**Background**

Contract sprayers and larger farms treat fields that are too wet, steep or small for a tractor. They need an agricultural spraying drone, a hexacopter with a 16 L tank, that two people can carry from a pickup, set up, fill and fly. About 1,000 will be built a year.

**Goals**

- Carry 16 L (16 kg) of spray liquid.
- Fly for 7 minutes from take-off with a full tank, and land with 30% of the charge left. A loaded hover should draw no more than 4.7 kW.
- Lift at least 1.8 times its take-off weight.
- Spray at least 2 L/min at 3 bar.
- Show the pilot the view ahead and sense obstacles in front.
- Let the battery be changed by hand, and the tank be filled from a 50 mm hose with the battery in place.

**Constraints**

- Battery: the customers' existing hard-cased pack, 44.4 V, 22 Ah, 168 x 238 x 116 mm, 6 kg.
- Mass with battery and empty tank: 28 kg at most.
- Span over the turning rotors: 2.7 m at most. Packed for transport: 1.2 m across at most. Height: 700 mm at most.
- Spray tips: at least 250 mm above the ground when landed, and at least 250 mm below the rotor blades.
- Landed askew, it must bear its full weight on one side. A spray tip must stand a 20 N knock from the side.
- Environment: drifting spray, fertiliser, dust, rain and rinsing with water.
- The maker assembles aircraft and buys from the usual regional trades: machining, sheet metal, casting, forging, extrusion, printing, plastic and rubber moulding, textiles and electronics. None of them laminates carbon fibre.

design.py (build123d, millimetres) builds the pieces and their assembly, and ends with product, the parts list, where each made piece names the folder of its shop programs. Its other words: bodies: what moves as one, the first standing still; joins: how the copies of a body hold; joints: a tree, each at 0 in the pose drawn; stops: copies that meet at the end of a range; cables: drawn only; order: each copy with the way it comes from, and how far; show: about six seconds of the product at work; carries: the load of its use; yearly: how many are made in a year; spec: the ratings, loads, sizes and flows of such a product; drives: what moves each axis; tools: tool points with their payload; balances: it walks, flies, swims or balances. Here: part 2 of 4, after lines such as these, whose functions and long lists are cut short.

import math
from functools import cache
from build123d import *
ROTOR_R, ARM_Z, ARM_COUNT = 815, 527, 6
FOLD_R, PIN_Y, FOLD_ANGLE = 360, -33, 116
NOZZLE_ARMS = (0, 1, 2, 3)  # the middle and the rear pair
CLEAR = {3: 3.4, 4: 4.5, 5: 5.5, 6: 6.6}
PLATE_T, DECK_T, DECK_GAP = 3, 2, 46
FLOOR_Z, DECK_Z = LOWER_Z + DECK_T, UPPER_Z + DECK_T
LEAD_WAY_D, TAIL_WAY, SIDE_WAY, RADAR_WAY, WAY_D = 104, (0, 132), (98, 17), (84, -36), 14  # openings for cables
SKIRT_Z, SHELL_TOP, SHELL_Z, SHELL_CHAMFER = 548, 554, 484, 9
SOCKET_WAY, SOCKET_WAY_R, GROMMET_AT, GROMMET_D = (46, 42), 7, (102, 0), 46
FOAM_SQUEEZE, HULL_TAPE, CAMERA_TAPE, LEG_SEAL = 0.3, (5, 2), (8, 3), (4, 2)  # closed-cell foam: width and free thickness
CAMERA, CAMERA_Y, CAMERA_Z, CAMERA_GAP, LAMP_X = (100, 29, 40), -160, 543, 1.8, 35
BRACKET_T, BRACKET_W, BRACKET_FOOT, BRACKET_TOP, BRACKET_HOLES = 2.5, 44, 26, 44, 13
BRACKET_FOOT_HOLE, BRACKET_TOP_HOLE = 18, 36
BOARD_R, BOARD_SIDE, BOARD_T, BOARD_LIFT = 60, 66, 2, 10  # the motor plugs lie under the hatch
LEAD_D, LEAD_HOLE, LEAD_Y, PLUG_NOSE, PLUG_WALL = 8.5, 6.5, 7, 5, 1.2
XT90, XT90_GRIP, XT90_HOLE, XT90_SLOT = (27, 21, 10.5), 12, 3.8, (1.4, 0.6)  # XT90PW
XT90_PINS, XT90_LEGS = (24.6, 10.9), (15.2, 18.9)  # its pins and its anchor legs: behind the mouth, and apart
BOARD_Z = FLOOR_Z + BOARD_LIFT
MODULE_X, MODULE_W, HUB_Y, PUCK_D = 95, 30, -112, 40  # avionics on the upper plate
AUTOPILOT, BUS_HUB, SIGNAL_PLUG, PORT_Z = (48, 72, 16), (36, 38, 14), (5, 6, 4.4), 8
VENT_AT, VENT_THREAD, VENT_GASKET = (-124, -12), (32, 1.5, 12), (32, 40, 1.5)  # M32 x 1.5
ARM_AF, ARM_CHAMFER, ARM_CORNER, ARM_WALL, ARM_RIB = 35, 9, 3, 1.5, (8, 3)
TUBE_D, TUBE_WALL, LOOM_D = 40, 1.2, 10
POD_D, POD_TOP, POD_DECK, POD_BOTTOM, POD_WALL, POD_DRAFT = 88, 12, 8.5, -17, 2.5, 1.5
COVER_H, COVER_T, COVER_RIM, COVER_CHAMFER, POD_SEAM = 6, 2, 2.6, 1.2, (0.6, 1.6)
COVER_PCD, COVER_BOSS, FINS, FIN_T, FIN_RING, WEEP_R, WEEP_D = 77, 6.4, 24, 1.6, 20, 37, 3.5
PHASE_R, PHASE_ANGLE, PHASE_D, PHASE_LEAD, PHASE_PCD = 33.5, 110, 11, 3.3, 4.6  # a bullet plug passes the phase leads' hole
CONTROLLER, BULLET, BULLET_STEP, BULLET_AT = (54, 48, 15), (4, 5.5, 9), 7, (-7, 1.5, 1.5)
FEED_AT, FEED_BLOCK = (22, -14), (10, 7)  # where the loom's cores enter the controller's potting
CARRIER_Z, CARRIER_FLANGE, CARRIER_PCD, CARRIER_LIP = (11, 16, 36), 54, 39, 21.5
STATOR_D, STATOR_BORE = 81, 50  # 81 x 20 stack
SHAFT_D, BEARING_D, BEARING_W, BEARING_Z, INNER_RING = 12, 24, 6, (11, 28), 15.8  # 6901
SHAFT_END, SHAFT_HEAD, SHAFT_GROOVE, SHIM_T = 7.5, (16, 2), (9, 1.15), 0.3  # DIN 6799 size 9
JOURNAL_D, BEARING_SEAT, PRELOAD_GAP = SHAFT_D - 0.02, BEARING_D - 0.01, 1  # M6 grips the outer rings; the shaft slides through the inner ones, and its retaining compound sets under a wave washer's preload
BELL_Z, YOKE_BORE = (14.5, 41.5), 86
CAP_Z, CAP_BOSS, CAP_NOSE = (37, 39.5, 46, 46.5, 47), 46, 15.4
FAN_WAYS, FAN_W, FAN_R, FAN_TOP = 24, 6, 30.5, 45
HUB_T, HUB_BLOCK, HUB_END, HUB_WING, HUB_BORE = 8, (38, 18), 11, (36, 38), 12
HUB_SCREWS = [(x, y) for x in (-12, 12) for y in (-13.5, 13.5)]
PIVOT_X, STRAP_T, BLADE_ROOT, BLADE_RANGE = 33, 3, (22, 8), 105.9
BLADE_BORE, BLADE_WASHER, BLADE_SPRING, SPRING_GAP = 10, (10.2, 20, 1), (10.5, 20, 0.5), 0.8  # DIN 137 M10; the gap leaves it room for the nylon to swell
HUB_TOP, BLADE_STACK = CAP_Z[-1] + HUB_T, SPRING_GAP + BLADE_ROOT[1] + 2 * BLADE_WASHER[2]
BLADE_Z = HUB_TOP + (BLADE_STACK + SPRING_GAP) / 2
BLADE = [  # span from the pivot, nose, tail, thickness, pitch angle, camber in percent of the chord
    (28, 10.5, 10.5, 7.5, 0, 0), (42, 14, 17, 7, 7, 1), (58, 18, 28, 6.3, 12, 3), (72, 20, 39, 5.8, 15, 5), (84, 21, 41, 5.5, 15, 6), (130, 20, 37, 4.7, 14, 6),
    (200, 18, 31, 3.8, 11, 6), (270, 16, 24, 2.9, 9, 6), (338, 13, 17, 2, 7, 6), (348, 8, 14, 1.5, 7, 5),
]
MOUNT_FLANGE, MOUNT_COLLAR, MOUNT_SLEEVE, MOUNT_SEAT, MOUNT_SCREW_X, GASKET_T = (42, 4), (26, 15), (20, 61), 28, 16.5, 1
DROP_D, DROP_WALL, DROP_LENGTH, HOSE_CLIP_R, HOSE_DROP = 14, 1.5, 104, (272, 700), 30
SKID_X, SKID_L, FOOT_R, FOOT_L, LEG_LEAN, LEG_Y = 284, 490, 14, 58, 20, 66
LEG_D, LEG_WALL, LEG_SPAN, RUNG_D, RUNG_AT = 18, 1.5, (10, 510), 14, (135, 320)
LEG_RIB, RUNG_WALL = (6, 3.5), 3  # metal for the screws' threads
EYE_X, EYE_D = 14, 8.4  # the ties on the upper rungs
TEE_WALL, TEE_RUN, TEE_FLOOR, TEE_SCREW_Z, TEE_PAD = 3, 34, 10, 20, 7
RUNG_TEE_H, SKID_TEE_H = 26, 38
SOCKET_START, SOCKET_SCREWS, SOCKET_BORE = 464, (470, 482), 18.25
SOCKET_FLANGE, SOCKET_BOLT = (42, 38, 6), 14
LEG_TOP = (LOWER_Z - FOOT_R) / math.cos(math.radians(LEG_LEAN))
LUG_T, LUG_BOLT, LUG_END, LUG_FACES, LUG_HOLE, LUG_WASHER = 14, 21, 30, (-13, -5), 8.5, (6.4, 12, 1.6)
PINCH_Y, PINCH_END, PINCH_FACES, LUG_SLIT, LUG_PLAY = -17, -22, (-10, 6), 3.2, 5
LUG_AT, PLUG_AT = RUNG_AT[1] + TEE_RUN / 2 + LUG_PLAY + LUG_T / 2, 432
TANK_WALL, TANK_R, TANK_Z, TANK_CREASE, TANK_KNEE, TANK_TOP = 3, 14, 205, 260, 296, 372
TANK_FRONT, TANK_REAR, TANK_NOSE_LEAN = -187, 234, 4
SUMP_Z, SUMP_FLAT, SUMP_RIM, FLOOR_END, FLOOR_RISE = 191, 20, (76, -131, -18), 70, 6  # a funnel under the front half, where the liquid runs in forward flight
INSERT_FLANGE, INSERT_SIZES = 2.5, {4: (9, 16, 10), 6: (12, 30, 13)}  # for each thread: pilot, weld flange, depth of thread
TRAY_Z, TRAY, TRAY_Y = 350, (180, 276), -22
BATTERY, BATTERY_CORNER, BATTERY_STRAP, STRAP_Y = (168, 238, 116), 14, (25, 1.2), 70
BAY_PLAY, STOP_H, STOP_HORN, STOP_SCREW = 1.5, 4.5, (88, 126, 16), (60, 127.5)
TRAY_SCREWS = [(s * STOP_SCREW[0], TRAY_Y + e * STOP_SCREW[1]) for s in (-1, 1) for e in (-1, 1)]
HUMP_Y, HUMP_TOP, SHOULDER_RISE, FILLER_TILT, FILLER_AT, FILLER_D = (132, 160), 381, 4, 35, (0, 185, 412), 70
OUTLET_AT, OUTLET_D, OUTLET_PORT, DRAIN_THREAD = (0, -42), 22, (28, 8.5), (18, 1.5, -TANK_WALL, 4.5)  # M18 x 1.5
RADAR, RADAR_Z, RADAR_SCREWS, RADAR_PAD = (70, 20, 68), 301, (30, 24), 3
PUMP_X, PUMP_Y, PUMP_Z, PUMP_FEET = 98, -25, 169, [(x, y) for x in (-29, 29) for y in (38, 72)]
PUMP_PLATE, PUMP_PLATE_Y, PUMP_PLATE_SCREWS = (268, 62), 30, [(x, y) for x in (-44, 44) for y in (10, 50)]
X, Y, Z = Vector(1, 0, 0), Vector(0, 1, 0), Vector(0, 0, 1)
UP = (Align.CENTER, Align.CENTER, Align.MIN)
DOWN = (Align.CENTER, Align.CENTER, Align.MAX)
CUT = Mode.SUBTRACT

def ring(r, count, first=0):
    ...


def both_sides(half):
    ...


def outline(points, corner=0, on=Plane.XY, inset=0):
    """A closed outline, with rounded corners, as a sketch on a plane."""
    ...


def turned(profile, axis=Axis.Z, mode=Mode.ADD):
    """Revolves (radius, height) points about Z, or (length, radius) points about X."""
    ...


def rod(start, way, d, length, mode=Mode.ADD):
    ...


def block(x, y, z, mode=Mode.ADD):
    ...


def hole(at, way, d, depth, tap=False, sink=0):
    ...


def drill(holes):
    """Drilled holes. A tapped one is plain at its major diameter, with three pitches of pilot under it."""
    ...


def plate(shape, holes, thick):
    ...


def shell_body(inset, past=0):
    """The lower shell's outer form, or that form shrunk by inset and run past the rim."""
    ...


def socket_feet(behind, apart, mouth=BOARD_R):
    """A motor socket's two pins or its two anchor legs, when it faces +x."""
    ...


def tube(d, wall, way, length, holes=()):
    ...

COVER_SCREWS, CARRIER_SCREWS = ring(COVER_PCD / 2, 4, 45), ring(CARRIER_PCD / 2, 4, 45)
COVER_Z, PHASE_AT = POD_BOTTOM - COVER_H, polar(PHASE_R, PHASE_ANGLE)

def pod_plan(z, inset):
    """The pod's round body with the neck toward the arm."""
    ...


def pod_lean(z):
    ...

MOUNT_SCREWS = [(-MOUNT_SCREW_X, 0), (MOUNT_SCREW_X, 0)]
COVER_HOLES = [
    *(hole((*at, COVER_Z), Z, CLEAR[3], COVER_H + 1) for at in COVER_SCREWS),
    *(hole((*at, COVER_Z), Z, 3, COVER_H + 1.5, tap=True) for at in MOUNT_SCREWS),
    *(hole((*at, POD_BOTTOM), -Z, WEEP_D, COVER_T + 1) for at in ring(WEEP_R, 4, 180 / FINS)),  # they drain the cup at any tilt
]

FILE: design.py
def make_pod_cover(machined=True):
    """The speed controller's heat sink: its whole base is bonded on the flat top. Below, a smooth rim surrounds the fins and shelters four weep holes."""
    low, root = pod_lean(POD_BOTTOM), POD_BOTTOM - COVER_T
    with BuildSketch(Plane.XY.offset(root)) as bays:
        add(pod_plan(0, low + COVER_RIM))
        with PolarLocations(FIN_RING, FINS):
            Rectangle(POD_D, FIN_T + 0.4, align=(Align.MIN, Align.CENTER), mode=CUT)
        Circle(FIN_RING + FIN_T, mode=CUT)  # the nozzle gasket's seat
        Circle(FIN_RING - FIN_T)
        Rectangle(2 * FIN_RING, FIN_T + 0.4, mode=CUT)
        Rectangle(FIN_T + 0.4, 2 * FIN_RING, mode=CUT)
        with Locations(COVER_SCREWS + MOUNT_SCREWS):
            Circle(COVER_BOSS / 2 + 0.3, mode=CUT)
    with BuildPart() as p:
        loft([pod_plan(COVER_Z, low + COVER_CHAMFER), pod_plan(COVER_Z + COVER_CHAMFER, low + 0.17), pod_plan(POD_BOTTOM, low)], ruled=True)
        extrude(bays.sketch, COVER_Z - root, taper=-2, mode=CUT)
        drill(COVER_HOLES * machined)
    return p.part


CARRIER_BORE_TOP = BEARING_Z[1] + BEARING_W
CARRIER_SEAT = STATOR_BORE - 0.04
CARRIER_HOLES = [
    *(hole((*at, CARRIER_Z[0]), Z, 4, 9, tap=True) for at in CARRIER_SCREWS),
    *(hole((*at, CARRIER_Z[0]), Z, 9, 27) for at in ring(18.5, 4)),
    *(hole((x, y, POD_TOP + 1.7), (-x, -y, 0), 3, 6) for x, y in ring(CARRIER_FLANGE / 2, 4)),  # they drain the large holes
]


def make_stator_carrier():
    low, shoulder, top = CARRIER_Z
    bore, seat, flange = BEARING_SEAT / 2, CARRIER_SEAT / 2, CARRIER_FLANGE / 2
    with BuildPart() as p:
        turned([(bore + 0.4, low), (flange - 0.3, low), (flange, low + 0.3), (flange, shoulder), (seat, shoulder), (seat, top - 0.6), (seat - 0.6, top),
                (CARRIER_LIP / 2, top), (CARRIER_LIP / 2, CARRIER_BORE_TOP), (bore, CARRIER_BORE_TOP), (bore, low + 0.4)])
        drill(CARRIER_HOLES)
    return p.part


SPACER_D, SPACER_L = BEARING_D - 0.1, BEARING_Z[1] - BEARING_Z[0] - BEARING_W


def make_bearing_spacer():
    return tube(SPACER_D, (SPACER_D - CARRIER_LIP) / 2, Z, SPACER_L)


CAP_SPIGOT = YOKE_BORE - 0.04
CAP_HOLES = [hole((*at, CAP_Z[-1]), -Z, 4, CAP_Z[-1] - CAP_Z[0] + 1.5, tap=True) for at in HUB_SCREWS]
CAP_LOW = CARRIER_BORE_TOP + PRELOAD_GAP
CAP_UNDER = [(CAP_NOSE / 2, CAP_LOW), (CAP_NOSE / 2, CAP_Z[0]), (CAP_BOSS / 2, CAP_Z[0]), (CAP_BOSS / 2, CAP_Z[1]), (CAP_SPIGOT / 2 - 0.4, CAP_Z[1]),
             (CAP_SPIGOT / 2, CAP_Z[1] + 0.4), (CAP_SPIGOT / 2, BELL_Z[1]), (POD_D / 2, BELL_Z[1])]
CAP_OVER = [(POD_D / 2, CAP_Z[2]), (POD_D / 2 - 4, CAP_Z[3]), (CAP_BOSS / 2, CAP_Z[3]), (CAP_BOSS / 2, CAP_Z[4])]


def make_rotor_cap():
    """Its underside is a centrifugal fan: air comes in under the bell, rises between the coils and is thrown out over the magnet ring. The top stays shut against spray."""
    with BuildPart() as p:
        turned([(SHAFT_D / 2, CAP_LOW), *CAP_UNDER, *CAP_OVER, (SHAFT_D / 2 + 0.5, CAP_Z[-1]), (SHAFT_D / 2, CAP_Z[-1] - 0.5)])
        with BuildSketch(Plane.XY.offset(FAN_TOP)):
            with PolarLocations(FAN_R + POD_D / 4, FAN_WAYS):
                SlotCenterToCenter(POD_D / 2, FAN_W)
        extrude(amount=CAP_LOW - FAN_TOP, mode=CUT)
        drill(CAP_HOLES)
    return p.part


SHAFT_PRESS, SHIM_Z = SHAFT_D + 0.04, BEARING_Z[0] - SHIM_T


def make_rotor_shaft():
    """Pressed into the cap from above; its head centres the propeller hub."""
    r, top, groove = JOURNAL_D / 2, CAP_Z[-1], SHIM_Z - SHAFT_GROOVE[1]
    with BuildPart() as p:
        turned([(0, SHAFT_END), (r - 0.6, SHAFT_END), (r, SHAFT_END + 0.6), (r, groove), (SHAFT_GROOVE[0] / 2, groove), (SHAFT_GROOVE[0] / 2, SHIM_Z), (r, SHIM_Z),
                (r, CAP_LOW - 0.5), (SHAFT_PRESS / 2, CAP_LOW), (SHAFT_PRESS / 2, top), (SHAFT_HEAD[0] / 2 - 0.02, top),
                (SHAFT_HEAD[0] / 2 - 0.02, top + SHAFT_HEAD[1] - 0.4), (SHAFT_HEAD[0] / 2 - 0.42, top + SHAFT_HEAD[1]), (0, top + SHAFT_HEAD[1])])
    return p.part


PIVOTS = [(PIVOT_X, 0), (-PIVOT_X, 0)]
HUB_RECESS, POST_D, POST_THREAD = SHAFT_HEAD[1] + 0.3, BLADE_BORE - 0.1, 11


def hub_shape():
    with BuildSketch() as s:
        SlotCenterToCenter(2 * PIVOT_X, 2 * HUB_END)
        RectangleRounded(*HUB_WING, 5)
        fillet([v for v in s.vertices() if abs(abs(v.Y) - HUB_END) < 0.01 and abs(v.X) < PIVOT_X - 1], 2.99)
    return s.sketch


def hub_block_shape():
    with BuildSketch() as s:
        RectangleRounded(*HUB_BLOCK, 0.5)
    return s.sketch


def make_propeller_hub():
    """The blades hang on its two posts, and fold until they meet the block in its middle. The bolts clamp the strap hard on posts and block; a wave washer under each blade sets its friction."""
    with BuildPart() as p:
        extrude(hub_shape(), HUB_T)
        extrude(hub_block_shape(), HUB_T + BLADE_STACK)
        for at in PIVOTS:
            rod((*at, 0), Z, POST_D, HUB_T + BLADE_STACK)
        Hole(HUB_BORE / 2)
        rod((0, 0, 0), Z, SHAFT_HEAD[0], HUB_RECESS, CUT)
        for at in HUB_SCREWS:
            rod((*at, 0), Z, CLEAR[4], HUB_T, CUT)
        drill(hole((*at, HUB_T + BLADE_STACK), -Z, 5, POST_THREAD, tap=True) for at in PIVOTS)
    return p.part


def hub_strap_shape():
    with BuildSketch() as s:
        Rectangle(2 * PIVOT_X, HUB_BLOCK[1])
        with Locations(PIVOTS):
            Circle(HUB_END)
        fillet([v for v in s.vertices() if abs(v.Y) > 1], 8)
        Circle(HUB_BORE / 2 - 2, mode=CUT)
        with Locations(PIVOTS):
            Circle(CLEAR[5] / 2, mode=CUT)
    return s.sketch


def make_hub_strap():
    with BuildPart() as p:
        extrude(hub_strap_shape(), STRAP_T)
    return p.part


def make_blade(hand):
    """30 x 11 inch folding blade along +x from its pivot; hand 1 turns anticlockwise seen from above. A pair lifts 156 N at 4060 rpm with 5.9 N m, and 67 N at 2650 rpm with 2.5 N m."""
    sections = []
    for span, nose, tail, thick, angle, camber in BLADE:
        chord = nose + tail
        point = lambda f, t: (nose - f * chord, t * thick + 4 * f * (1 - f) * chord * camber / 100)
        upper = [point(f, t) for f, t in ((1, 0.04), (0.7, 0.36), (0.35, 0.52), (0.1, 0.36), (0, 0))]
        lower = [point(f, t) for f, t in ((0.1, -0.33), (0.35, -0.48), (0.7, -0.33), (1, -0.08))]
        with BuildSketch(Plane.YZ.offset(span)) as s:
            with BuildLine():
                points = [Vector(y, z).rotate(Axis.Z, angle) for y, z in upper + lower]
                points = [(hand * v.X, v.Y) for v in points]
                add(Edge.make_spline([Vector(v) for v in points], parameters=list(range(len(points)))))
                Line(points[-1], points[0])
            make_face()
        sections.append(s.sketch)
    with BuildPart() as p:
        loft(sections, ruled=True)
        with BuildSketch():
            with Locations((BLADE[0][0] / 2, 0)):
                SlotCenterToCenter(BLADE[0][0], BLADE_ROOT[0])
            with Locations((BLADE[0][0] + 1, 0)):
                Rectangle(30, 30, align=(Align.MIN, Align.CENTER), mode=CUT)
            Circle(BLADE_BORE / 2, mode=CUT)
        extrude(amount=BLADE_ROOT[1] / 2, both=True)
    return p.part


def make_stator():
    low, top = CARRIER_Z[1:]
    with BuildPart() as p:
        turned([(STATOR_BORE / 2, low), (STATOR_D / 2, low), (STATOR_D / 2, top), (STATOR_BORE / 2, top)])
        with Locations((0, 0, low - 2.5)):
            with PolarLocations(34, 36):
                Box(10, 4.2, top - low + 5, align=UP)  # the coils' ends
        with Locations((0, 0, low)):
            with PolarLocations(36.5, 36, 5):
                Box(9, 1.3, top - low, align=UP, mode=CUT)  # air ways between the coils
    return p.part


def make_magnet_ring():
    low, top = CARRIER_Z[1:]
    with BuildPart() as p:
        turned([(YOKE_BORE / 2, BELL_Z[0]), (POD_D / 2, BELL_Z[0]), (POD_D / 2, BELL_Z[1]), (YOKE_BORE / 2, BELL_Z[1]), (YOKE_BORE / 2, top), (STATOR_D / 2 + 0.5, top), (STATOR_D / 2 + 0.5, low), (YOKE_BORE / 2, low)])
    return p.part


# ======================================================================== Nozzles

MOUNT_Z = COVER_Z - 0.8 * GASKET_T  # the gasket is squeezed by a fifth
DROP_END = MOUNT_Z - MOUNT_SLEEVE[1] + MOUNT_SEAT - DROP_LENGTH


def make_nozzle_mount():
    """Hangs from z = 0; the drop tube is bonded into its sleeve."""
    (flange, t), (collar, neck), (sleeve, length), r = MOUNT_FLANGE, MOUNT_COLLAR, MOUNT_SLEEVE, DROP_D / 2 + 0.1
    floor = MOUNT_SEAT - length
    seat = [(r + 0.85, -length), (r + 0.26, 0.6 - length), (r, floor)]
    with BuildPart() as p:
        turned([(collar / 2 - 3, 0), (flange / 2, 0), (flange / 2 - 0.2, -t), (collar / 2, -t), (collar / 2 - 0.3, 3 - neck), (sleeve / 2 + 0.5, -neck), (sleeve / 2, -length), *seat,
                (0, floor), (0, floor + 2.5), (sleeve / 2 - 2.9, floor + 2.5), (sleeve / 2 - 2.6, 1.5 - neck), (collar / 2 - 3.2, 4.5 - neck)])
        for at in MOUNT_SCREWS:
            rod((*at, 0), -Z, CLEAR[3], t, CUT)
    return p.part


GASKET_D, GASKET_BORE = MOUNT_FLANGE[0] + 1, MOUNT_COLLAR[0] - 6


def make_nozzle_gasket():
    with BuildPart() as p:
        with BuildSketch():
            Circle(GASKET_D / 2)
            Circle(GASKET_BORE / 2, mode=CUT)
            with Locations(MOUNT_SCREWS):
                Circle(CLEAR[3] / 2, mode=CUT)
        extrude(amount=GASKET_T)
    return p.part


def make_drop_tube():
    return tube(DROP_D, DROP_WALL, Z, DROP_LENGTH)


NOZZLE_INLET = Plane(origin=(-7, 8, -8), z_dir=(-0.5, 0.2, 1)).location


def make_nozzle_body():
    """Hangs from the drop tube's end at z = 0: hose inlet, anti-drip diaphragm valve, quarter-turn outlet."""
    with BuildPart() as p:
        turned([(0, 0), (DROP_D / 2 + 0.05, 0), (DROP_D / 2 + 0.05, 10), (9, 10), (9, 3), (11.5, 3), (11.5, -1), (9.5, -3), (9.5, -38), (8, -38), (8, -50), (2, -50), (2, -8), (0, -8)])
        rod((-5, 0, -19), -X, 22, 11)
        rod((-14, 0, -19), -X, 32, 10)
        rod((-24, 0, -19), -X, 20, 10)
        with Locations(NOZZLE_INLET):  # push-fit port for 6 mm hose
            Cylinder(4.5, 22, align=UP)
        with Locations(NOZZLE_INLET * Pos(0, 0, 10)):
            Cylinder(3, 12, align=UP, mode=CUT)
    return p.part


def make_nozzle_cap():
    with BuildPart() as p:
        turned([(8, 0), (11, 0), (12, -2), (12, -14), (9.5, -22), (5, -22), (5, -12), (8, -12)])
        with Locations((0, 0, -3)):
            with PolarLocations(12, 4, 45):
                Box(4, 4, 10, align=DOWN)
    return p.part


def make_nozzle_tip():
    with BuildPart() as p:
        turned([(2, 0), (7.5, 0), (7.5, -2), (5, -2), (5, -13), (3.5, -15), (0.5, -15), (0.5, -11), (2, -9)])
    return p.part


def make_hose_clip(section):
    drop, eye = HOSE_DROP, 6.6
    with BuildPart() as p:
        with BuildSketch(Plane.YZ):
            add(section(1.2))
            with Locations((0, -drop)):
                Circle(eye / 2 + 1.7)
                Rectangle(4, 12, align=(Align.CENTER, Align.MIN))
                Circle(eye / 2, mode=CUT)
            add(section(0), mode=CUT)
        extrude(amount=2.5, both=True)
    return p.part


def round_section(grow):
    with BuildSketch() as s:
        Circle(TUBE_D / 2 + grow)
    return s.sketch


def make_rung_tie():
    """Its eye lies about z, across the rung."""
    with BuildPart() as p:
        rod((-EYE_X, -2.5, 0), Y, RUNG_D + 2.4, 5)
        block((-EYE_X / 2, 0), (-2, 2), (-2, 2))
        Cylinder(EYE_D / 2 + 1.5, 5)
        Hole(EYE_D / 2)
        rod((-EYE_X, -2.5, 0), Y, RUNG_D, 5, CUT)
    return p.part


def make_coupling(hose):
    r = hose / 2
    with BuildPart() as p:
        turned([(r, -17), (r + 3, -17), (r + 3, -14), (r + 3.5, -14), (r + 3.5, -4), (r + 2, -2), (r + 2, 2), (r + 3.5, 4), (r + 3.5, 14), (r + 3, 14), (r + 3, 17), (r, 17)])
    return p.part


def make_hose_tee(run):
    with BuildPart() as p:
        rod((-19, 0, 0), X, run + 6.5, 38)
        rod((0, 0, -1), -Z, 14, 19)
        rod((-19, 0, 0), X, run, 38, CUT)
        rod((0, 0, 0), -Z, 5, 20, CUT)
        rod((0, 0, -5), -Z, 8, 15, CUT)
    return p.part


# ======================================================================== Landing gear

TEE_SEAT = LEG_D / 2 + TEE_WALL + 1.5
SKID_TEE_SCREWS = [(0, 0), (0, TEE_SCREW_Z + 8)]
RUNG_TEE_SCREWS = [(0, 0), (0, TEE_SCREW_Z)]


def tee_bore(d, start, end):
    """(radius, length) points of a drafted bore for a tube, from its floor to its chamfered mouth."""
    floor = d / 2 + 0.1
    mouth = floor + (end - start) * math.tan(math.radians(0.55))
    return [(floor, start), (mouth, end - 0.6), (mouth + 0.6, end)]


def tee(branch_d, height, screws):
    """The run lies along Y and the branch along Z; the screws come from +x."""
    branch = branch_d / 2 + 0.1
    with BuildPart() as p:
        rod((0, -TEE_RUN / 2, 0), Y, LEG_D + 2 * TEE_WALL, TEE_RUN)
        rod((0, 0, 0), Z, branch_d + 2 * TEE_WALL - 0.4, height)
        extrude(outline([(-TEE_RUN / 2 + 1, 10), (TEE_RUN / 2 - 1, 10), (branch + 2, height - 4), (-branch - 2, height - 4)], on=Plane.YZ), 1.25, both=True)
        for y, z in screws:
            rod((0, y, z), X, TEE_PAD, TEE_SEAT - (LEG_D - branch_d) / 2 * (z > 0))
        for e in (1, -1):
            with BuildSketch():
                add(outline([(0, 0), *((r, e * y) for r, y in tee_bore(LEG_D, 0, TEE_RUN / 2)), (0, e * TEE_RUN / 2)]))
            revolve(axis=Axis.Y, mode=CUT)
        turned([(0, 0), (branch - 3, 0), (branch - 2.8, TEE_FLOOR), *tee_bore(branch_d, TEE_FLOOR, height), (0, height)], mode=CUT)
        for y, z in screws:
            rod((0, y, z), X, CLEAR[3], 20, CUT)
    return p.part


def make_skid_tee():
    return tee(LEG_D, SKID_TEE_H, SKID_TEE_SCREWS)


def make_rung_tee():
    return tee(RUNG_D, RUNG_TEE_H, RUNG_TEE_SCREWS)


LEG_LENGTH, RUNG_LENGTH = LEG_SPAN[1] - LEG_SPAN[0], 2 * (LEG_Y - TEE_FLOOR)
LEG_HOLES = [hole((LEG_D / 2, 0, w - LEG_SPAN[0]), -X, 3, 5, tap=True) for w in (SKID_TEE_SCREWS[1][1], *RUNG_AT, *SOCKET_SCREWS)]
SKID_HOLES = [hole((LEG_D / 2, 0, SKID_L / 2 + y), -X, 3, 5, tap=True) for y in (-LEG_Y, LEG_Y)]
RUNG_HOLES = [hole((RUNG_D / 2, 0, z), -X, 3, 4.5, tap=True) for z in (TEE_SCREW_Z - TEE_FLOOR, RUNG_LENGTH - TEE_SCREW_Z + TEE_FLOOR)]


def leg_section():
    """A round extrusion with one screw rib inside."""
    with BuildSketch() as room:
        Circle(LEG_D / 2 - LEG_WALL)
        with Locations((LEG_D / 2, 0)):
            Rectangle(2 * LEG_RIB[1], LEG_RIB[0], mode=CUT)
        fillet(room.vertices().filter_by(lambda v: v.X > 0), 0.45)
    with BuildSketch() as s:
        Circle(LEG_D / 2)
        add(room.sketch, mode=CUT)
    return s.sketch


def ribbed_tube(length, holes):
    with BuildPart() as p:
        extrude(leg_section(), length)
        drill(holes)
    return p.part


def make_leg():
    return ribbed_tube(LEG_LENGTH, LEG_HOLES)


def make_skid():
    return ribbed_tube(SKID_L, SKID_HOLES)


def make_rung():
    return tube(RUNG_D, RUNG_WALL, Z, RUNG_LENGTH, RUNG_HOLES)


FOOT_CENTRE = -4


def make_skid_cap():
    """Stretched over the skid's end, which lies at z = 0."""
    grip = LEG_D / 2 - 0.4
    with BuildPart() as p:
        with BuildSketch(Plane.XZ):
            with BuildLine():
                RadiusArc((0, FOOT_CENTRE + FOOT_R), (FOOT_R, FOOT_CENTRE), FOOT_R)
                Polyline((FOOT_R, FOOT_CENTRE), (FOOT_R - 0.6, FOOT_CENTRE - 18), (grip + 2.1, -FOOT_L), (grip + 0.8, -FOOT_L), (grip, 1 - FOOT_L), (grip, 0), (6, 0), (4, 4), (0, 4), (0, FOOT_CENTRE + FOOT_R))
            make_face()
        revolve(axis=Axis.Z)
    return p.part


SOCKET_LENGTH = LEG_TOP - SOCKET_START
SOCKET_UP = Z.rotate(Axis.Y, LEG_LEAN)
SOCKET_FACE = Pos(0, 0, SOCKET_LENGTH) * Rot(0, LEG_LEAN, 0)


def socket_pad(z):
    """How far the drafted flat for the leg screws' heads stands from the axis."""
    return TEE_SEAT + z * math.tan(math.radians(0.6))


SOCKET_HOLES = [
    hole((0, 0, 0), Z, SOCKET_BORE, SOCKET_LENGTH + 5, sink=SOCKET_BORE + 1.2),
    *(hole((socket_pad(w - SOCKET_START) + 0.1, 0, w - SOCKET_START), -X, CLEAR[3], 6) for w in SOCKET_SCREWS),
    *(hole((SOCKET_FACE * Pos(a * SOCKET_BOLT, b * SOCKET_BOLT)).position, -SOCKET_UP, 4, SOCKET_FLANGE[2] + 1.5, tap=True) for a in (1, -1) for b in (1, -1)),
]


def make_leg_socket(machined=True):
    """A leaning sleeve with a flange, whose four screws take the leg's bending into the lower plate."""
    (length, width, thick), r, high = SOCKET_FLANGE, LEG_D / 2 + TEE_WALL, SOCKET_LENGTH + 10
    flange = lambda d: SOCKET_FACE * outline(both_sides([(length / 2 - d, -width / 2 + d), (length / 2 - d, width / 2 - d)]), SOCKET_WAY_R - 1 - d)
    pad = lambda z, half: outline([(0, -half), (socket_pad(z), -half), (socket_pad(z), half), (0, half)], on=Plane.XY.offset(z))
    with BuildPart() as p:
        turned([(0, 0), (r - 0.3, 0), (r + 0.85, high), (0, high)])
        loft([pad(0, TEE_PAD / 2), pad(high, TEE_PAD / 2 + 1.2)], ruled=True)
        split(bisect_by=Plane(SOCKET_FACE), keep=Keep.BOTTOM)
        loft([flange(0), Pos(0, 0, -thick / SOCKET_UP.Z) * flange(0.2)], ruled=True)
        turned([(0, 0), (SOCKET_BORE / 2 - 1.3, 0), (SOCKET_BORE / 2 - 0.15, high), (0, high)], mode=CUT)
        drill(SOCKET_HOLES * machined)
    return p.part


LUG_HOLES = [
    hole((LUG_FACES[1], LUG_BOLT, LUG_T / 2), -X, LUG_HOLE, LUG_FACES[1] - LUG_FACES[0] + 1),
    hole((PINCH_FACES[1], PINCH_Y, LUG_T / 2), -X, CLEAR[4], PINCH_FACES[1] - 0.5),
    hole((PINCH_FACES[0], PINCH_Y, LUG_T / 2), X, 4, -PINCH_FACES[0], tap=True),
]


def leg_clamp_shape():
    with BuildSketch() as s:
        Circle(-LUG_FACES[0])
        for (near, far), end in ((LUG_FACES, LUG_END), (PINCH_FACES, PINCH_END)):
            add(outline([(near, 0), (far, 0), (far, end), (near, end)]))
        fillet([v for v in s.vertices() if 1 < abs(v.Y) < -LUG_FACES[0]], 3.2)
        fillet([v for v in s.vertices() if abs(v.Y) > -PINCH_END - 0.1], 1)
        Circle(LEG_D / 2 + 0.02, mode=CUT)
        Rectangle(LUG_SLIT, -2 * PINCH_END, align=(Align.CENTER, Align.MAX), mode=CUT)
    return s.sketch


def make_leg_clamp():
    """Its own screw shuts it on the leg, and a solid ear carries the tank or the battery socket. Sliding it along the leaning leg, and the ear's large hole, take up the tank's 1% of scatter."""
    with BuildPart() as p:
        extrude(leg_clamp_shape(), LUG_T)
        drill(LUG_HOLES)
    return p.part


# ======================================================================== Tank

FRAMES = [Rot(0, 0, turn) * Pos(SKID_X, 0, FOOT_R) * Rot(0, -LEG_LEAN, 0) for turn in (0, 180)]
NOSE = Pos(0, TANK_FRONT + TANK_R, TANK_CREASE) * Rot(90 - TANK_NOSE_LEAN, 0, 0) * Pos(0, RADAR_Z - TANK_CREASE, TANK_R + RADAR_PAD)
FILLER = Pos(FILLER_AT) * Rot(-FILLER_TILT, 0, 0)
# Each insert's place, with z out of the tank's wall
SIDE_INSERTS = [f * Pos(LUG_FACES[0] - INSERT_FLANGE, e * (LEG_Y + LUG_BOLT), LUG_AT) * Rot(0, 90, 0) for f in FRAMES for e in (-1, 1)]
TRAY_INSERTS = [Pos(x, y, TRAY_Z) for x, y in TRAY_SCREWS]
PUMP_INSERTS = [Pos(x, y, TANK_Z) * Rot(180, 0, 0) for x, y in PUMP_PLATE_SCREWS]
RADAR_INSERTS = [NOSE * Pos(a * RADAR_SCREWS[0], b * RADAR_SCREWS[1]) for a in (-1, 1) for b in (-1, 1)]
OUTLET = Pos(*OUTLET_AT, SUMP_Z) * Rot(180, 0, 0)


def z_of(place):
    return Plane(place).z_dir


TANK_HOLES = [hole(at.position, -z_of(at), d, TANK_WALL + 1) for places, d in ((SIDE_INSERTS, INSERT_SIZES[6][0]), (TRAY_INSERTS + PUMP_INSERTS + RADAR_INSERTS, INSERT_SIZES[4][0]), ([OUTLET], OUTLET_D)) for at in places]


def rounded_hull(points, radius):
    with BuildPart() as p:
        ConvexPolyhedron(points)
        offset(amount=radius, kind=Kind.ARC)
    return p.part


@cache
def tank_body(inset):
    """The tank's outer form, or that form shrunk by inset: facets rounded with TANK_R, a shoulder on each side of the battery, a hump for the filler, a pad for the radar and a sump.
    The shoulders rise aft into the hump, so their air escapes by the filler. It holds 16 L with 5% to spare at the foot of the neck."""
    lean, nose = math.radians(LEG_LEAN), math.tan(math.radians(TANK_NOSE_LEAN))
    flank = lambda z: SKID_X - (z - FOOT_R) * math.tan(lean) + (LUG_FACES[0] - INSERT_FLANGE - TANK_R) / math.cos(lean)
    front, rear, low, top = TANK_FRONT + TANK_R, TANK_REAR - TANK_R, TANK_Z + TANK_R, TANK_TOP - TANK_R
    brow = TRAY_Z - TANK_R
    levels = [  # z; half width; front y, its half width, and where its facet meets the flank; the same at the rear
        (low, 80, front + 38, 80, front + 38, FLOOR_END, 80, FLOOR_END),
        (low + FLOOR_RISE, 80, 0, 80, 0, rear - 46, 80, rear - 46),
        (TANK_CREASE, flank(TANK_KNEE) + 2, front, 62, front + 20, rear, 80, rear - 42),
        (TANK_KNEE, flank(TANK_KNEE) - 0.6, front + (TANK_KNEE - TANK_CREASE) * nose, 62, front + 24, rear - 2, 80, rear - 44),
        (brow, flank(brow) - 0.6, front + (brow - TANK_CREASE) * nose, 62, front + 30, rear - 7, 76, rear - 48),
    ]
    corners = [(s * x, y, z) for z, w, f, fw, fy, r, rw, ry in levels for x, y in ((fw, f), (w, fy), (w, ry), (rw, r)) for s in (1, -1)]
    neck = [tuple((FILLER * Pos(s * 42, e * 42, -TANK_R)).position) for s in (1, -1) for e in (1, -1)]
    eave = HUMP_TOP - TANK_R
    sides = [(44, HUMP_Y[0] + 2, neck[1][2]), (72, rear - 5, TANK_KNEE), *((flank(z) - 2, y, z) for z in (brow - 10, eave) for y in HUMP_Y)]
    hump = [*neck, *((s * x, y, z) for s in (1, -1) for x, y, z in sides)]
    inside = TRAY[0] / 2 + TANK_R + 4
    ends = [(TANK_KNEE + 8, inside - 4, front + 18, 13), (TANK_KNEE + 8, inside - 4, rear - 40, -13), (top, inside + 4, front + 30, 13), (top + SHOULDER_RISE, inside + 4, rear - 62, -13)]
    shoulder = [corner for z, near, y, cut in ends for corner in ((near, y, z), (flank(z), y + cut, z))]
    pad = [tuple((NOSE * Pos(s * (RADAR_SCREWS[0] + 8), y, z)).position) for s in (1, -1) for y in (TANK_CREASE - RADAR_Z, RADAR_SCREWS[1] + 8) for z in (-TANK_R, -TANK_R - 10)]
    sump = [(s * x, y, z) for s in (1, -1) for x, ys, z in ((SUMP_RIM[0], SUMP_RIM[1:], low + 2), (SUMP_FLAT, (OUTLET_AT[1] - SUMP_FLAT, OUTLET_AT[1] + SUMP_FLAT), SUMP_Z + TANK_R)) for y in ys]
    with BuildPart() as p:
        add(rounded_hull(list(dict.fromkeys(corners)), TANK_R - inset))
        for s in (1, -1):
            add(rounded_hull([(s * x, y, z) for x, y, z in shoulder], TANK_R - inset))
        for points in (hump, pad, sump):
            add(rounded_hull(points, TANK_R - inset))
    return p.part


def make_tank():
    with BuildPart() as room:  # the even wall rounds itself over the creases of the battery's bay
        add(tank_body(TANK_WALL))
        floor, back = TRAY_Z - TANK_WALL, HUMP_Y[0] - TANK_R + TANK_WALL
        level = room.edges().filter_by_position(Axis.Z, floor - 0.1, floor + 0.1).sort_by(SortBy.LENGTH)[-3:]
        upright = room.edges().filter_by_position(Axis.Y, back - 0.1, back + 0.1).filter_by_position(Axis.Z, floor + 1, TRAY_Z + TANK_R)
        fillet(level + upright, TANK_WALL)
    with BuildPart() as p:
        add(tank_body(0))
        add(room.part, mode=CUT)
        rod(FILLER.position + z_of(FILLER), -z_of(FILLER), FILLER_D, TANK_WALL + 2, CUT)
        drill(TANK_HOLES)
    return p.part


TRAY_HOLES = {CLEAR[4]: [(x, y - TRAY_Y) for x, y in TRAY_SCREWS]}
PUMP_PLATE_HOLES = {CLEAR[4]: [(x, y - PUMP_PLATE_Y) for x, y in PUMP_PLATE_SCREWS], CLEAR[3]: [(s * PUMP_X + x, PUMP_Y + y - PUMP_PLATE_Y) for s in (1, -1) for x, y in PUMP_FEET]}


def battery_tray_shape():
    with BuildSketch() as s:
        RectangleRounded(*TRAY, 10)
        with GridLocations(38, 46, 4, 5):
            SlotOverall(34, 20, rotation=90, mode=CUT)
    return s.sketch


def pump_plate_shape():
    with BuildSketch() as s:
        RectangleRounded(*PUMP_PLATE, 8)
        with GridLocations(2 * PUMP_X, 0, 2, 1):
            Circle(16, mode=CUT)
    return s.sketch


def make_battery_tray():
    return plate(battery_tray_shape(), TRAY_HOLES, PLATE_T)

def make_battery_stop():
    """One at each end of the tray, about the tray's middle: the pack slides in between the flared horns, over the ramp, and drops behind it."""
    side, end, edge, (first, last, high) = BATTERY[0] / 2 + BAY_PLAY, BATTERY[1] / 2 + BAY_PLAY, TRAY[0] / 2, STOP_HORN
    ramp = [(first, 0), (TRAY[1] / 2 - 1, 0), (TRAY[1] / 2 - 1, 1), (STOP_SCREW[1] + 5, STOP_H), (first, STOP_H)]
    half = [(side - BATTERY_CORNER, end), (side + 1, end - BATTERY_CORNER - 1), (edge - 1, end - BATTERY_CORNER - 1), (edge - 1, last - 1), (edge - 10, TRAY[1] / 2 - 1)]
    with BuildPart() as p:
        extrude(outline(both_sides(half)), STOP_H, taper=3)
        extrude(outline(ramp, on=Plane.YZ), edge, both=True, mode=Mode.INTERSECT)
        for s in (1, -1):
            extrude(outline([(s * x, y) for x, y in ((side, first), (edge, first), (edge, last), (edge - 2.5, last), (side, last - 14))]), high, taper=1.5)
            drill([hole((s * STOP_SCREW[0], STOP_SCREW[1], STOP_H), -Z, CLEAR[4], STOP_H + 1, sink=9.4)])
    return p.part


def make_pump_plate():
    return plate(pump_plate_shape(), PUMP_PLATE_HOLES, PLATE_T)


# ======================================================================== Bought units, to their outer sizes

def make_insert(d):
    """A blind polyethylene boss round a flanged brass thread, whose face stands proud so that the screw clamps metal only. The boss's flange, on z = 0, closes its hole in the tank."""
    pilot, flange, depth = INSERT_SIZES[d]
    floor, brass, face = INSERT_FLANGE - depth, pilot / 2 + 1, INSERT_FLANGE - 0.5
    with BuildPart() as p:
        turned([(d / 2, INSERT_FLANGE), (brass, INSERT_FLANGE), (brass, face), (flange / 2 - 1, face), (flange / 2, 1), (flange / 2, 0), (pilot / 2, 0), (pilot / 2, floor - 2), (0, floor - 2), (0, floor), (d / 2, floor)])
    return p.part


FILLER_THREAD, FILLER_H = 76, 18


def make_filler_neck():
    with BuildPart() as p:
        turned([(32, -TANK_WALL), (FILLER_D / 2, -TANK_WALL), (FILLER_D / 2, 0), (41, 0), (41, 3), (FILLER_THREAD / 2, 3), (FILLER_THREAD / 2, FILLER_H), (32, FILLER_H)])
    return p.part


def make_filler_cap():
    with BuildPart() as p:
        turned([(FILLER_THREAD / 2, 5), (41, 5), (41, FILLER_H + 3), (39, FILLER_H + 5), (9, FILLER_H + 5), (8, FILLER_H + 8), (0, FILLER_H + 8), (0, FILLER_H + 1.6), (FILLER_THREAD / 2, FILLER_H + 1.6)])
        with Locations((0, 0, 6)):
            with PolarLocations(41, 12):
                Cylinder(2, FILLER_H - 4, align=UP)
    return p.part


DRAIN_R, DRAIN_END, DRAIN_SEAL, SCREEN_R, SCREEN_SEAT, SCREEN_H = DRAIN_THREAD[0] / 2, 14.5, (24, 30, 2), 7, 2, 36
DRAIN_FLOOR = DRAIN_END + 0.8 * DRAIN_SEAL[2]


def make_outlet():
    """The strainer's flat head, with a push-fit port for 8 mm hose; z points out of the tank. The liquid passes the screen, falls through the hollow cap and leaves round its stem."""
    (reach, port), chamber = OUTLET_PORT, DRAIN_SEAL[0] / 2
    with BuildPart() as p:
        turned([(DRAIN_R, -TANK_WALL), (OUTLET_D / 2, -TANK_WALL), (OUTLET_D / 2, 0), (19, 0), (19, 2), (chamber + 4, 3), (chamber + 4, DRAIN_END), (chamber, DRAIN_END), (chamber, DRAIN_THREAD[3]), (DRAIN_R, DRAIN_THREAD[3])])
        rod((0, -13, port), -Y, 11.6, reach - 13)
        rod((0, -10, port), -Y, 6.5, reach, CUT)
        rod((0, -reach, port), Y, 8.2, 11, CUT)
    return p.part


def make_strainer_screen():
    with BuildPart() as p:
        turned([(0, -SCREEN_H), (SCREEN_R, -SCREEN_H), (SCREEN_R, SCREEN_SEAT), (SCREEN_R - 1, SCREEN_SEAT), (SCREEN_R - 1, 1 - SCREEN_H), (0, 1 - SCREEN_H)])
        with Locations((0, 0, -TANK_WALL)):
            with PolarLocations(SCREEN_R, 4):
                Box(7, 7.5, SCREEN_H - TANK_WALL - 3, align=DOWN, mode=CUT)
    return p.part


def make_strainer_cap():
    """A hollow screw with a thumb wheel. It comes out by hand, to rinse the screen and to drain the tank."""
    wheel, stem, bore, seat = 18, DRAIN_R - 1, SCREEN_R - 2, DRAIN_SEAL[0] / 2 + 0.4
    with BuildPart() as p:
        turned([(SCREEN_R - 0.05, -TANK_WALL), (DRAIN_R, -TANK_WALL), (DRAIN_R, DRAIN_THREAD[3]), (stem, DRAIN_THREAD[3]), (stem, DRAIN_END + 0.3), (seat, DRAIN_END + 0.3), (seat, DRAIN_FLOOR),
                (wheel, DRAIN_FLOOR), (wheel, DRAIN_FLOOR + 2.5), (0, DRAIN_FLOOR + 2.5), (0, DRAIN_END), (bore, DRAIN_END), (bore, SCREEN_SEAT), (SCREEN_R - 0.05, SCREEN_SEAT)])
        rod((0, -DRAIN_R, OUTLET_PORT[1]), Y, 7, 2 * DRAIN_R, CUT)
        with Locations((0, 0, DRAIN_FLOOR)):
            with PolarLocations(wheel + 1, 12):
                Cylinder(2.5, 2.5, align=UP, mode=CUT)
    return p.part


PUMP_FOOT_Z = TANK_Z - INSERT_FLANGE - PLATE_T - PUMP_Z
PUMP_PORT = (38, 88, -6)


def make_pump_body():
    """Along +y from the motor's end: motor can, eccentric housing, and the head with two push-fit ports for 8 mm hose. Its valves draw at -x and deliver at +x."""
    with BuildPart() as p:
        with BuildSketch(Plane.XY):
            add(outline([(0, 0), (21, 0), (24, 3), (24, 30), (28, 30), (28, 42), (0, 42)]))
        revolve(axis=Axis.Y)
        extrude(outline([(-24, -22), (24, -22), (24, 26), (-24, 26)], 8, Plane.XZ.offset(-42)), -58)
        extrude(outline([(-22, 48), (22, 48), (18, 98), (-18, 98)], 7, Plane.XY.offset(-28)), 6)
        block((-34, 34), (32, 78), (PUMP_FOOT_Z - 6, PUMP_FOOT_Z))
        for x, z in ring(28, 6, 30):
            rod((x, 28, z), Y, 7 if z < 20 else 4, 14)
        for x, z in ring(24, 6):  # ribs along the can
            rod((x, 4, z), Y, 5, 26)
        rod((0, 0, 0), -Y, 14, 1.5)  # the rear bearing's boss, and the end cap's screws
        for x, z in ring(16, 4, 45):
            rod((x, 0, z), -Y, 5, 1.2)
        rod((-PUMP_PORT[0], *PUMP_PORT[1:]), X, 14, 2 * PUMP_PORT[0])
        rod((-PUMP_PORT[0], *PUMP_PORT[1:]), X, 17, 5)  # a collar marks the inlet
        for e in (1, -1):
            rod((e * PUMP_PORT[0], *PUMP_PORT[1:]), -e * X, 8, 16, CUT)
            for z in (-14, 18):
                rod((e * 16, 100, z), Y, 6, 2)  # the head's screws
        rod((0, 3, 0), Y, 44, 25, CUT)
        rod((0, 28, 0), Y, 8.06, 20, CUT)
        rod((0, 48, 0), Y, 26, 14, CUT)
        for x, y in PUMP_FEET:
            rod((x, y, PUMP_FOOT_Z), -Z, 3, 6, CUT)
    return p.part


def make_pump_rotor():
    with BuildPart() as p:
        rod((0, 4, 0), Y, 42, 23.9)
        rod((0, 27, 0), Y, 8, 22)
        rod((1.5, 48.1, 0), Y, 19, 10)  # the eccentric that works the diaphragm
    return p.part


METER_DROP = PUMP_Z + PUMP_FOOT_Z - SUMP_Z + OUTLET_PORT[1]


def make_flowmeter():
    """The liquid runs along +y, in line with the strainer's port."""
    with BuildPart() as p:
        Cylinder(18, METER_DROP + 8, align=DOWN)
        rod((0, -28, -METER_DROP), Y, 11, 56)
        rod((0, 28, -METER_DROP), Y, 8.04, 12)  # the stem for the push-fit tee
        rod((0, -28, -METER_DROP), Y, 6, 68, CUT)
        rod((0, -28, -METER_DROP), Y, 8, 10, CUT)
    return p.part


def make_radar():
    """On the tank's nose, looking along its z."""
    w, t, h = RADAR
    with BuildPart() as p:
        extrude(outline([(-w / 2, -h / 2), (w / 2, -h / 2), (w / 2, h / 2), (-w / 2, h / 2)], 5), t)
        chamfer(p.edges().group_by(Axis.Z)[-1], 2)
        rod((0, h / 2, 8), Y, 9, 7)
        with GridLocations(2 * RADAR_SCREWS[0], 2 * RADAR_SCREWS[1], 2, 2):
            Hole(CLEAR[4] / 2)
            with Locations((0, 0, 4)):
                Cylinder(4.2, t, align=UP, mode=CUT)
    return p.part


def make_battery():
    w, length, h = BATTERY
    plan = lambda d: [(s * x, e * y) for s, e, turn in ((1, -1, 1), (1, 1, -1), (-1, 1, 1), (-1, -1, -1)) for x, y in ((w / 2 - BATTERY_CORNER - d, length / 2 - d), (w / 2 - d, length / 2 - BATTERY_CORNER - d))[::turn]]
    with BuildPart() as p:
        extrude(outline(plan(2), 4), h)
        for z, high in ((0, 7), (44, 26), (h - 7, 7)):
            extrude(outline(plan(0), 4, Plane.XY.offset(z)), high)
        for z in (11, 74):
            block((-46, 46), (-length / 2, -length / 2 + 3.5), (z, z + 30), CUT)
        for z in (7, h - 11):  # finger lugs
            block((-14, 14), (-length / 2 - 5, -length / 2 + 3.5), (z, z + 4))
    return p.part


def make_battery_strap():
    w, t = BATTERY_STRAP
    with BuildPart() as p:
        loop = lambda g: outline([(-TRAY[0] / 2 - g, -g), (TRAY[0] / 2 + g, -g), (TRAY[0] / 2 + g, PLATE_T + g / 2), (BATTERY[0] / 2 + g, PLATE_T + BATTERY[2] + g),
                                  (-BATTERY[0] / 2 - g, PLATE_T + BATTERY[2] + g), (-TRAY[0] / 2 - g, PLATE_T + g / 2)], on=Plane.XZ)
        extrude(loop(t), w / 2, both=True)
        extrude(loop(0), w, both=True, mode=CUT)
    return p.part


def make_camera():
    """Its back is on y = 0."""
    w, depth, h = CAMERA
    with BuildPart() as p:
        Box(w, depth, h, align=(Align.CENTER, Align.MAX, Align.CENTER))
        chamfer(p.faces().sort_by(Axis.Y)[0].edges(), 3)
        rod((0, -depth, 0), -Y, 18, 2)
        rod((0, -depth - 2, 0), Y, 11, 3, CUT)
        for e in (1, -1):
            rod((e * LAMP_X, -depth, 0), Y, 17, 3, CUT)
            rod((e * BRACKET_HOLES, 0, CAMERA_SCREW_Z), -Y, 3, 6, CUT)
    return p.part


CAMERA_SCREW_Z = FLOOR_Z + BRACKET_TOP_HOLE - CAMERA_Z


def make_camera_tape():
    """Wound round the camera where the canopy and the shell close on it."""
    (w, _, h), (wide, t) = CAMERA, CAMERA_TAPE
    with BuildPart() as p:
        with BuildSketch(Plane.XZ):
            RectangleRounded(w + 2 * t, h + 2 * t, t)
            Rectangle(w, h, mode=CUT)
        extrude(amount=-wide)
    return p.part


def make_hull_tape():
    """Stuck round the shell's rim and over the boots, from one side of the camera to the other; the canopy's skirt squeezes it."""
    with BuildPart() as p:
        add(shell_body(-HULL_TAPE[1]))
        add(shell_body(0, 2), mode=CUT)
        split(bisect_by=Plane.XY.offset(SHELL_TOP - HULL_TAPE[0]))
        block((-CAMERA[0] / 2 - CAMERA_TAPE[1], CAMERA[0] / 2 + CAMERA_TAPE[1]), (-200, CAMERA_Y), (SHELL_Z, SHELL_TOP), CUT)
    return p.part


def make_breather():
    """Lets the barometer feel the outside air, and keeps spray out: a membrane under a slotted cap. Its seat lies on z = 0, and its stem points up."""
    stem, length, bore, cap, high = VENT_THREAD[0] / 2, VENT_THREAD[2], VENT_THREAD[0] / 2 - 3, VENT_GASKET[1] / 2 + 1, 13
    with BuildPart() as p:
        turned([(0, -high), (cap - 2, -high), (cap, 2 - high), (cap, 0), (stem, 0), (stem, length - 1), (stem - 1, length), (bore, length), (bore, -4), (0, -4)])
        with Locations((0, 0, -5)):
            Cylinder(cap - 3, high - 7, align=DOWN, mode=CUT)
            with PolarLocations(cap - 2, 6):
                Box(8, 10, 3, align=DOWN, mode=CUT)
    return p.part


def make_breather_nut():
    with BuildPart() as p:
        with BuildSketch():
            RegularPolygon(20.5, 6, major_radius=False)
        extrude(amount=7)
        Hole(VENT_THREAD[0] / 2)
    return p.part


def make_lamp():
    with BuildPart() as p:
        turned([(0, 0), (8.5, 0), (8.5, 3), (6, 4.2), (0, 4.8)])
    return p.part


def make_case(w, length, h, ports=()):
    with BuildPart() as p:
        with BuildSketch():
            RectangleRounded(w, length, min(w, length) / 8)
        extrude(amount=h)
        chamfer(p.edges().group_by(Axis.Z)[-1], min(1, h / 4))
        for place in ports:
            extrude(place * plug_face(*SIGNAL_PLUG[1:], PLUG_WALL), -PLUG_NOSE - 0.5, mode=CUT)
    return p.part


def ports(case, sides):
    """A case's keyed sockets by name: for each side, by the angle that it faces, where they lie along x or y."""
    spot = lambda angle, along: (math.copysign(case[0] / 2, 90 - angle), along) if angle % 180 == 0 else (along, math.copysign(case[1] / 2, angle))
    return {name: Pos(*spot(angle, along), PORT_Z - SIGNAL_PLUG[2] / 2) * Rot(0, 0, angle) for angle, found in sides.items() for name, along in found.items()}


AUTOPILOT_PORTS = ports(AUTOPILOT, {
    0: {"pump 1": 27, "flowmeter": 20, "motor 2": 13.5, "motor 1": 7, "supply": -1, "motor 6": -27},
    180: {"pump 2": 27, "motor 3": 13.5, "radio": 0, "motor 4": -10, "motor 5": -20}, 90: {"satellite": 0, "lamp": -14}, -90: {"hub": 0},
})
BUS_PORTS = ports(BUS_HUB, {0: {"hub supply": -5, "radar": 8}, 180: {"hub radio": 0}, 90: {"autopilot": 0}, -90: {"camera": 0}})
BULLETS = [Pos(BULLET_AT) * Pos(0, k * BULLET_STEP) * Rot(0, 90, 0) for k in (1, 0, -1)]


def make_speed_controller():
    """Potted, with two blocks on its top: three bullet sockets for the motor's leads, and the entry of the loom's cores."""
    (x, y, z), (u, v), (wide, deep), top = BULLET_AT, FEED_AT, FEED_BLOCK, CONTROLLER[2]
    with BuildPart() as p:
        add(make_case(*CONTROLLER))
        block((x - 10, x), (y - BULLET_STEP - 4, y + BULLET_STEP + 4), (top, z - POD_BOTTOM + 3.5))
        block((u - wide / 2, u + wide / 2), (v, v + deep), (top - 1, z - POD_BOTTOM + 3.5))
        for place in BULLETS:
            rod(place.position - POD_BOTTOM * Z, -X, BULLET[0], 8.5, CUT)
    return p.part


def make_phase_plug():
    pin, sleeve, length = BULLET
    with BuildPart() as p:
        turned([(0, -8), (pin / 2 - 0.6, -8), (pin / 2 + 0.02, -7), (pin / 2 + 0.02, 0), (sleeve / 2, 0), (sleeve / 2, length), (0, length)])
    return p.part


def make_puck():
    with BuildPart() as p:
        turned([(0, 0), (PUCK_D / 2, 0), (PUCK_D / 2, 8), (PUCK_D / 2 - 4, 13), (0, 14)])
    return p.part


def plug_face(w, h, inset=0, x=0):
    """A keyed plug's section, standing on z = 0."""
    return outline([(-w / 2, 0), (w / 2 - h / 4, 0), (w / 2, h / 4), (w / 2, 0.75 * h), (w / 2 - h / 4, h), (-w / 2, h)], on=Plane.YZ.offset(x), inset=inset)


def make_plug(length, w, h, nose=PLUG_NOSE):
    """Its grip runs along +x, and its nose along -x."""
    with BuildPart() as p:
        extrude(plug_face(w, h), length)
        if nose:
            extrude(plug_face(w, h, PLUG_WALL - 0.02), -nose)
    return p.part


def make_motor_socket():
    """Its two anchor legs are soldered through the board too, and keep the plug's push and pull off the pins."""
    with BuildPart() as p:
        extrude(plug_face(*XT90[1:]), -XT90[0])
        extrude(plug_face(*XT90[1:], PLUG_WALL), -PLUG_NOSE - 0.5, mode=CUT)
        with BuildSketch(Plane.XY.offset(3)):
            with Locations(socket_feet(*XT90_PINS, 0)):
                Circle(XT90_HOLE / 2 - 0.15)
            with Locations(socket_feet(*XT90_LEGS, 0)):
                Rectangle(XT90_SLOT[0] - 0.4, XT90_SLOT[1] - 0.3)
        extrude(amount=-BOARD_T - 4)
    return p.part


BATTERY_PLUG = (24, 38, 16)
BATTERY_PLUG_AT = Pos(12, 20) * Rot(90, 0, 0) * Pos(0, 0, -BATTERY_PLUG[2] / 2)


def make_battery_socket():
    """Its seat, with a brass M6 thread, lies on x = 0. The plug comes from outside the legs, clear of the pack's way."""
    with BuildPart() as p:
        block((-13, 12), (10, 30), (-21, 21))
        chamfer(p.edges().filter_by(Axis.X), 2)
        block((-13, 0), (-8, 10), (-9, 9))
        extrude(BATTERY_PLUG_AT * plug_face(*BATTERY_PLUG[1:], PLUG_WALL), -PLUG_NOSE - 0.5, mode=CUT)
        rod((0, 0, 0), -X, 6, 12, CUT)
    return p.part


def make_grommet(d, wall):
    """For a hole of diameter d in a wall that stands on z = 0."""
    r = d / 2
    with BuildPart() as p:
        turned([(r - 1.25, -1), (r + 1.2, -1), (r + 1.2, 0), (r, 0), (r, wall), (r + 1.2, wall), (r + 1.2, wall + 1), (r - 1.25, wall + 1)])
    return p.part


def make_bush(d, wall, leads, lips=(1.2, 1.2)):
    """A solid grommet that is slit to close round leads whose plugs have passed its hole. Leads are (x, y, diameter, way); the wall stands on z = 0."""
    r = d / 2
    with BuildPart() as p:
        Cylinder(r, wall, align=UP)
        for lip, z in zip(lips, (-1, wall)):
            if lip:
                rod((0, 0, z), Z, d + 2 * lip, 1)
        for x, y, lead, way in leads:
            with Locations(Plane(origin=(x, y, wall / 2), z_dir=way)):
                Cylinder(lead / 2, 2 * (wall + lead), mode=CUT)
    return p.part


LEAD_WAY, LEAD_SIDE = Vector(-1, 0, 1).normalized(), LEAD_D / 2 + 0.5
# Leads through the shell's floor, about the middle of a side way: a pump's supply and command, and the flowmeter's or none
PUMP_LEADS, METER_LEAD = [(-2, 0, 4), (2.5, 2, 2)], (2.5, -2, 2)
SHELL_LEADS = [
    *((0, e * LEAD_SIDE, LEAD_D, LEAD_WAY) for e in (1, -1)), (SIDE_WAY[0] - GROMMET_AT[0], -SIDE_WAY[1], 4, Z),
    *((SIDE_WAY[0] - GROMMET_AT[0] + x, SIDE_WAY[1] + y, d, Z) for x, y, d in (*PUMP_LEADS, METER_LEAD)),
]


def make_arm_grommet():
    """Grips the loom between the ribs in the arm's inner end, where it is bedded in sealant."""
    return make_bush(ARM_AF - 2 * ARM_RIB[1] + 2, 8, [(0, 0, LOOM_D, Z)], (0, 0))


PHASE_WAYS = ring(PHASE_PCD / 2, 3, 60)


def make_phase_grommet():
    """Closes the pod's deck against spray: it is bedded in sealant, and each of its three holes is a tenth under its lead."""
    return make_bush(PHASE_D, POD_TOP - POD_DECK, [(x, y, 0.9 * PHASE_LEAD, Z) for x, y in PHASE_WAYS], (0.8, 0.8))


def make_preload_washer():
    r, t, low, high = INNER_RING / 2 - 0.1, 0.25, -0.1, PRELOAD_GAP + 0.1
    wave = [(-r, high - t), (-6.9, high - t), (-4.9, low), (0, high - t), (4.9, low), (6.9, high - t), (r, high - t)]
    with BuildPart() as p:
        extrude(outline([*wave, *((x, z + t) for x, z in wave[::-1])], on=Plane.XZ), r, both=True)
        turned([(SHAFT_D / 2 + 0.1, -1), (r - 0.1, -1), (r - 0.1, 2), (SHAFT_D / 2 + 0.1, 2)], mode=Mode.INTERSECT)
    return p.part


def make_dowel(d, length):
    r = d / 2
    with BuildPart() as p:
        turned([(0, 0), (r - 0.4, 0), (r, 0.4), (r, length - 0.4), (r - 0.4, length), (0, length)])
    return p.part


def make_standoff(length, stud=0):
    with BuildPart() as p:
        with BuildSketch():
            RegularPolygon(2.75, 6, major_radius=False)
        extrude(amount=length)
        rod((0, 0, length), -Z, 3, min(9, length), CUT)
        rod((0, 0, 0), -Z, 3, stud) if stud else rod((0, 0, 0), Z, 3, min(9, length), CUT)
    return p.part


def make_screw(d, length, head="button"):
    across, high, key = {"button": {3: (5.7, 1.65, 2), 4: (7.6, 2.2, 2.5), 5: (9.5, 2.75, 3), 6: (10.5, 3.3, 4)}, "cap": {3: (5.5, 3, 2.5), 4: (7, 4, 3)}, "sunk": {3: (6.72, 0, 2), 4: (8.96, 0, 2.5)}}[head][d]
    r, R = d / 2, across / 2
    top = {"button": [(r, 0), (R, 0), (0.88 * R, 0.5 * high), (0.5 * R, high)], "cap": [(r, 0), (R, 0), (R, high)], "sunk": [(r, r - R), (R, 0)]}[head]
    with BuildPart() as p:
        turned([(0, -length), (r, -length), *top, (0, high)])
        with BuildSketch(Plane.XY.offset(high)):
            RegularPolygon(key / 2, 6, major_radius=False)
        extrude(amount=-0.35 * d, mode=CUT)
    return p.part


def make_lock_nut(d):
    flats, body, high = {3: (5.5, 2.4, 4), 4: (7, 3.2, 5)}[d]
    with BuildPart() as p:
        with BuildSketch():
            RegularPolygon(flats / 2, 6, major_radius=False)
        extrude(amount=body)
        Cylinder(0.46 * flats, high, align=UP)
        Hole(d / 2)
    return p.part


def make_ring(bore, outside, thick):
    return tube(outside, (outside - bore) / 2, Z, thick)


def make_outer_ring():
    """With the bearing's two seals, which lie below its faces."""
    seal, lip = BEARING_D / 2 - 1.8, INNER_RING / 2 + 0.05
    with BuildPart() as p:
        turned([(lip, 0.3), (seal, 0.3), (seal, 0), (BEARING_D / 2, 0), (BEARING_D / 2, BEARING_W), (seal, BEARING_W), (seal, BEARING_W - 0.3), (lip, BEARING_W - 0.3)])
    return p.part


def make_o_ring(bore, cord):
    with BuildPart() as p:
        Torus((bore + cord) / 2, cord / 2)
    return p.part


def make_e_clip(groove, outside, thick):
    with BuildPart() as p:
        add(make_ring(groove, outside, thick))
        extrude(outline([(0, -0.42 * groove), (outside, -0.55 * groove), (outside, 0.55 * groove), (0, 0.42 * groove)]), thick, mode=CUT)
    return p.part


# ======================================================================== Places

ARMS = [Rot(0, 0, 360 * k / ARM_COUNT) * Pos(0, 0, ARM_Z) for k in range(ARM_COUNT)]
FOLDS = [a * Pos(FOLD_R, 0) for a in ARMS]
PODS = [a * Pos(ROTOR_R, 0) for a in ARMS]
SPRAYS = [PODS[k] for k in NOZZLE_ARMS]
HUBS = [p * Rot(0, 0, 90) for p in PODS]
BLADES = [h * Rot(0, 0, turn) * Pos(PIVOT_X, 0, BLADE_Z) for h in HUBS for turn in (0, 180)]
FLIP, TO_X, TO_Y = Rot(180, 0, 0), Rot(0, 90, 0), Rot(-90, 0, 0)
LEGS = [f * Pos(0, e * LEG_Y) for f in FRAMES for e in (-1, 1)]
RUNG_TEES = [f * Pos(0, e * LEG_Y, w) * Rot(90 * e, 0, 0) for f in FRAMES for w in RUNG_AT for e in (-1, 1)]
LUGS = [*(f * Pos(0, e * LEG_Y, LUG_AT) * Rot(90 - 90 * e, 0, 0) for f in FRAMES for e in (-1, 1)), LEGS[0] * Pos(0, 0, PLUG_AT)]
PLUG_SEAT = LUGS[-1] * Pos(LUG_FACES[0], LUG_BOLT)
PUMPS = [Pos(s * PUMP_X, PUMP_Y, PUMP_Z) for s in (1, -1)]
TRAY_TOP, PUMP_PLATE_Z = TRAY_Z + INSERT_FLANGE + PLATE_T, PUMP_Z + PUMP_FOOT_Z
BOARD_TOP, VENT_SEAT = BOARD_Z + BOARD_T, SHELL_Z - 0.8 * VENT_GASKET[2]
SOCKETS = [Rot(0, 0, 60 * k) * Pos(BOARD_R, 0, BOARD_TOP) for k in range(ARM_COUNT)]
COUPLING = Pos(-44, 0, -81) * Rot(0, 125, 0)
RISERS = [Pos(s * 165, PUMP_Y + PUMP_PORT[1], 206) for s in (1, -1)]
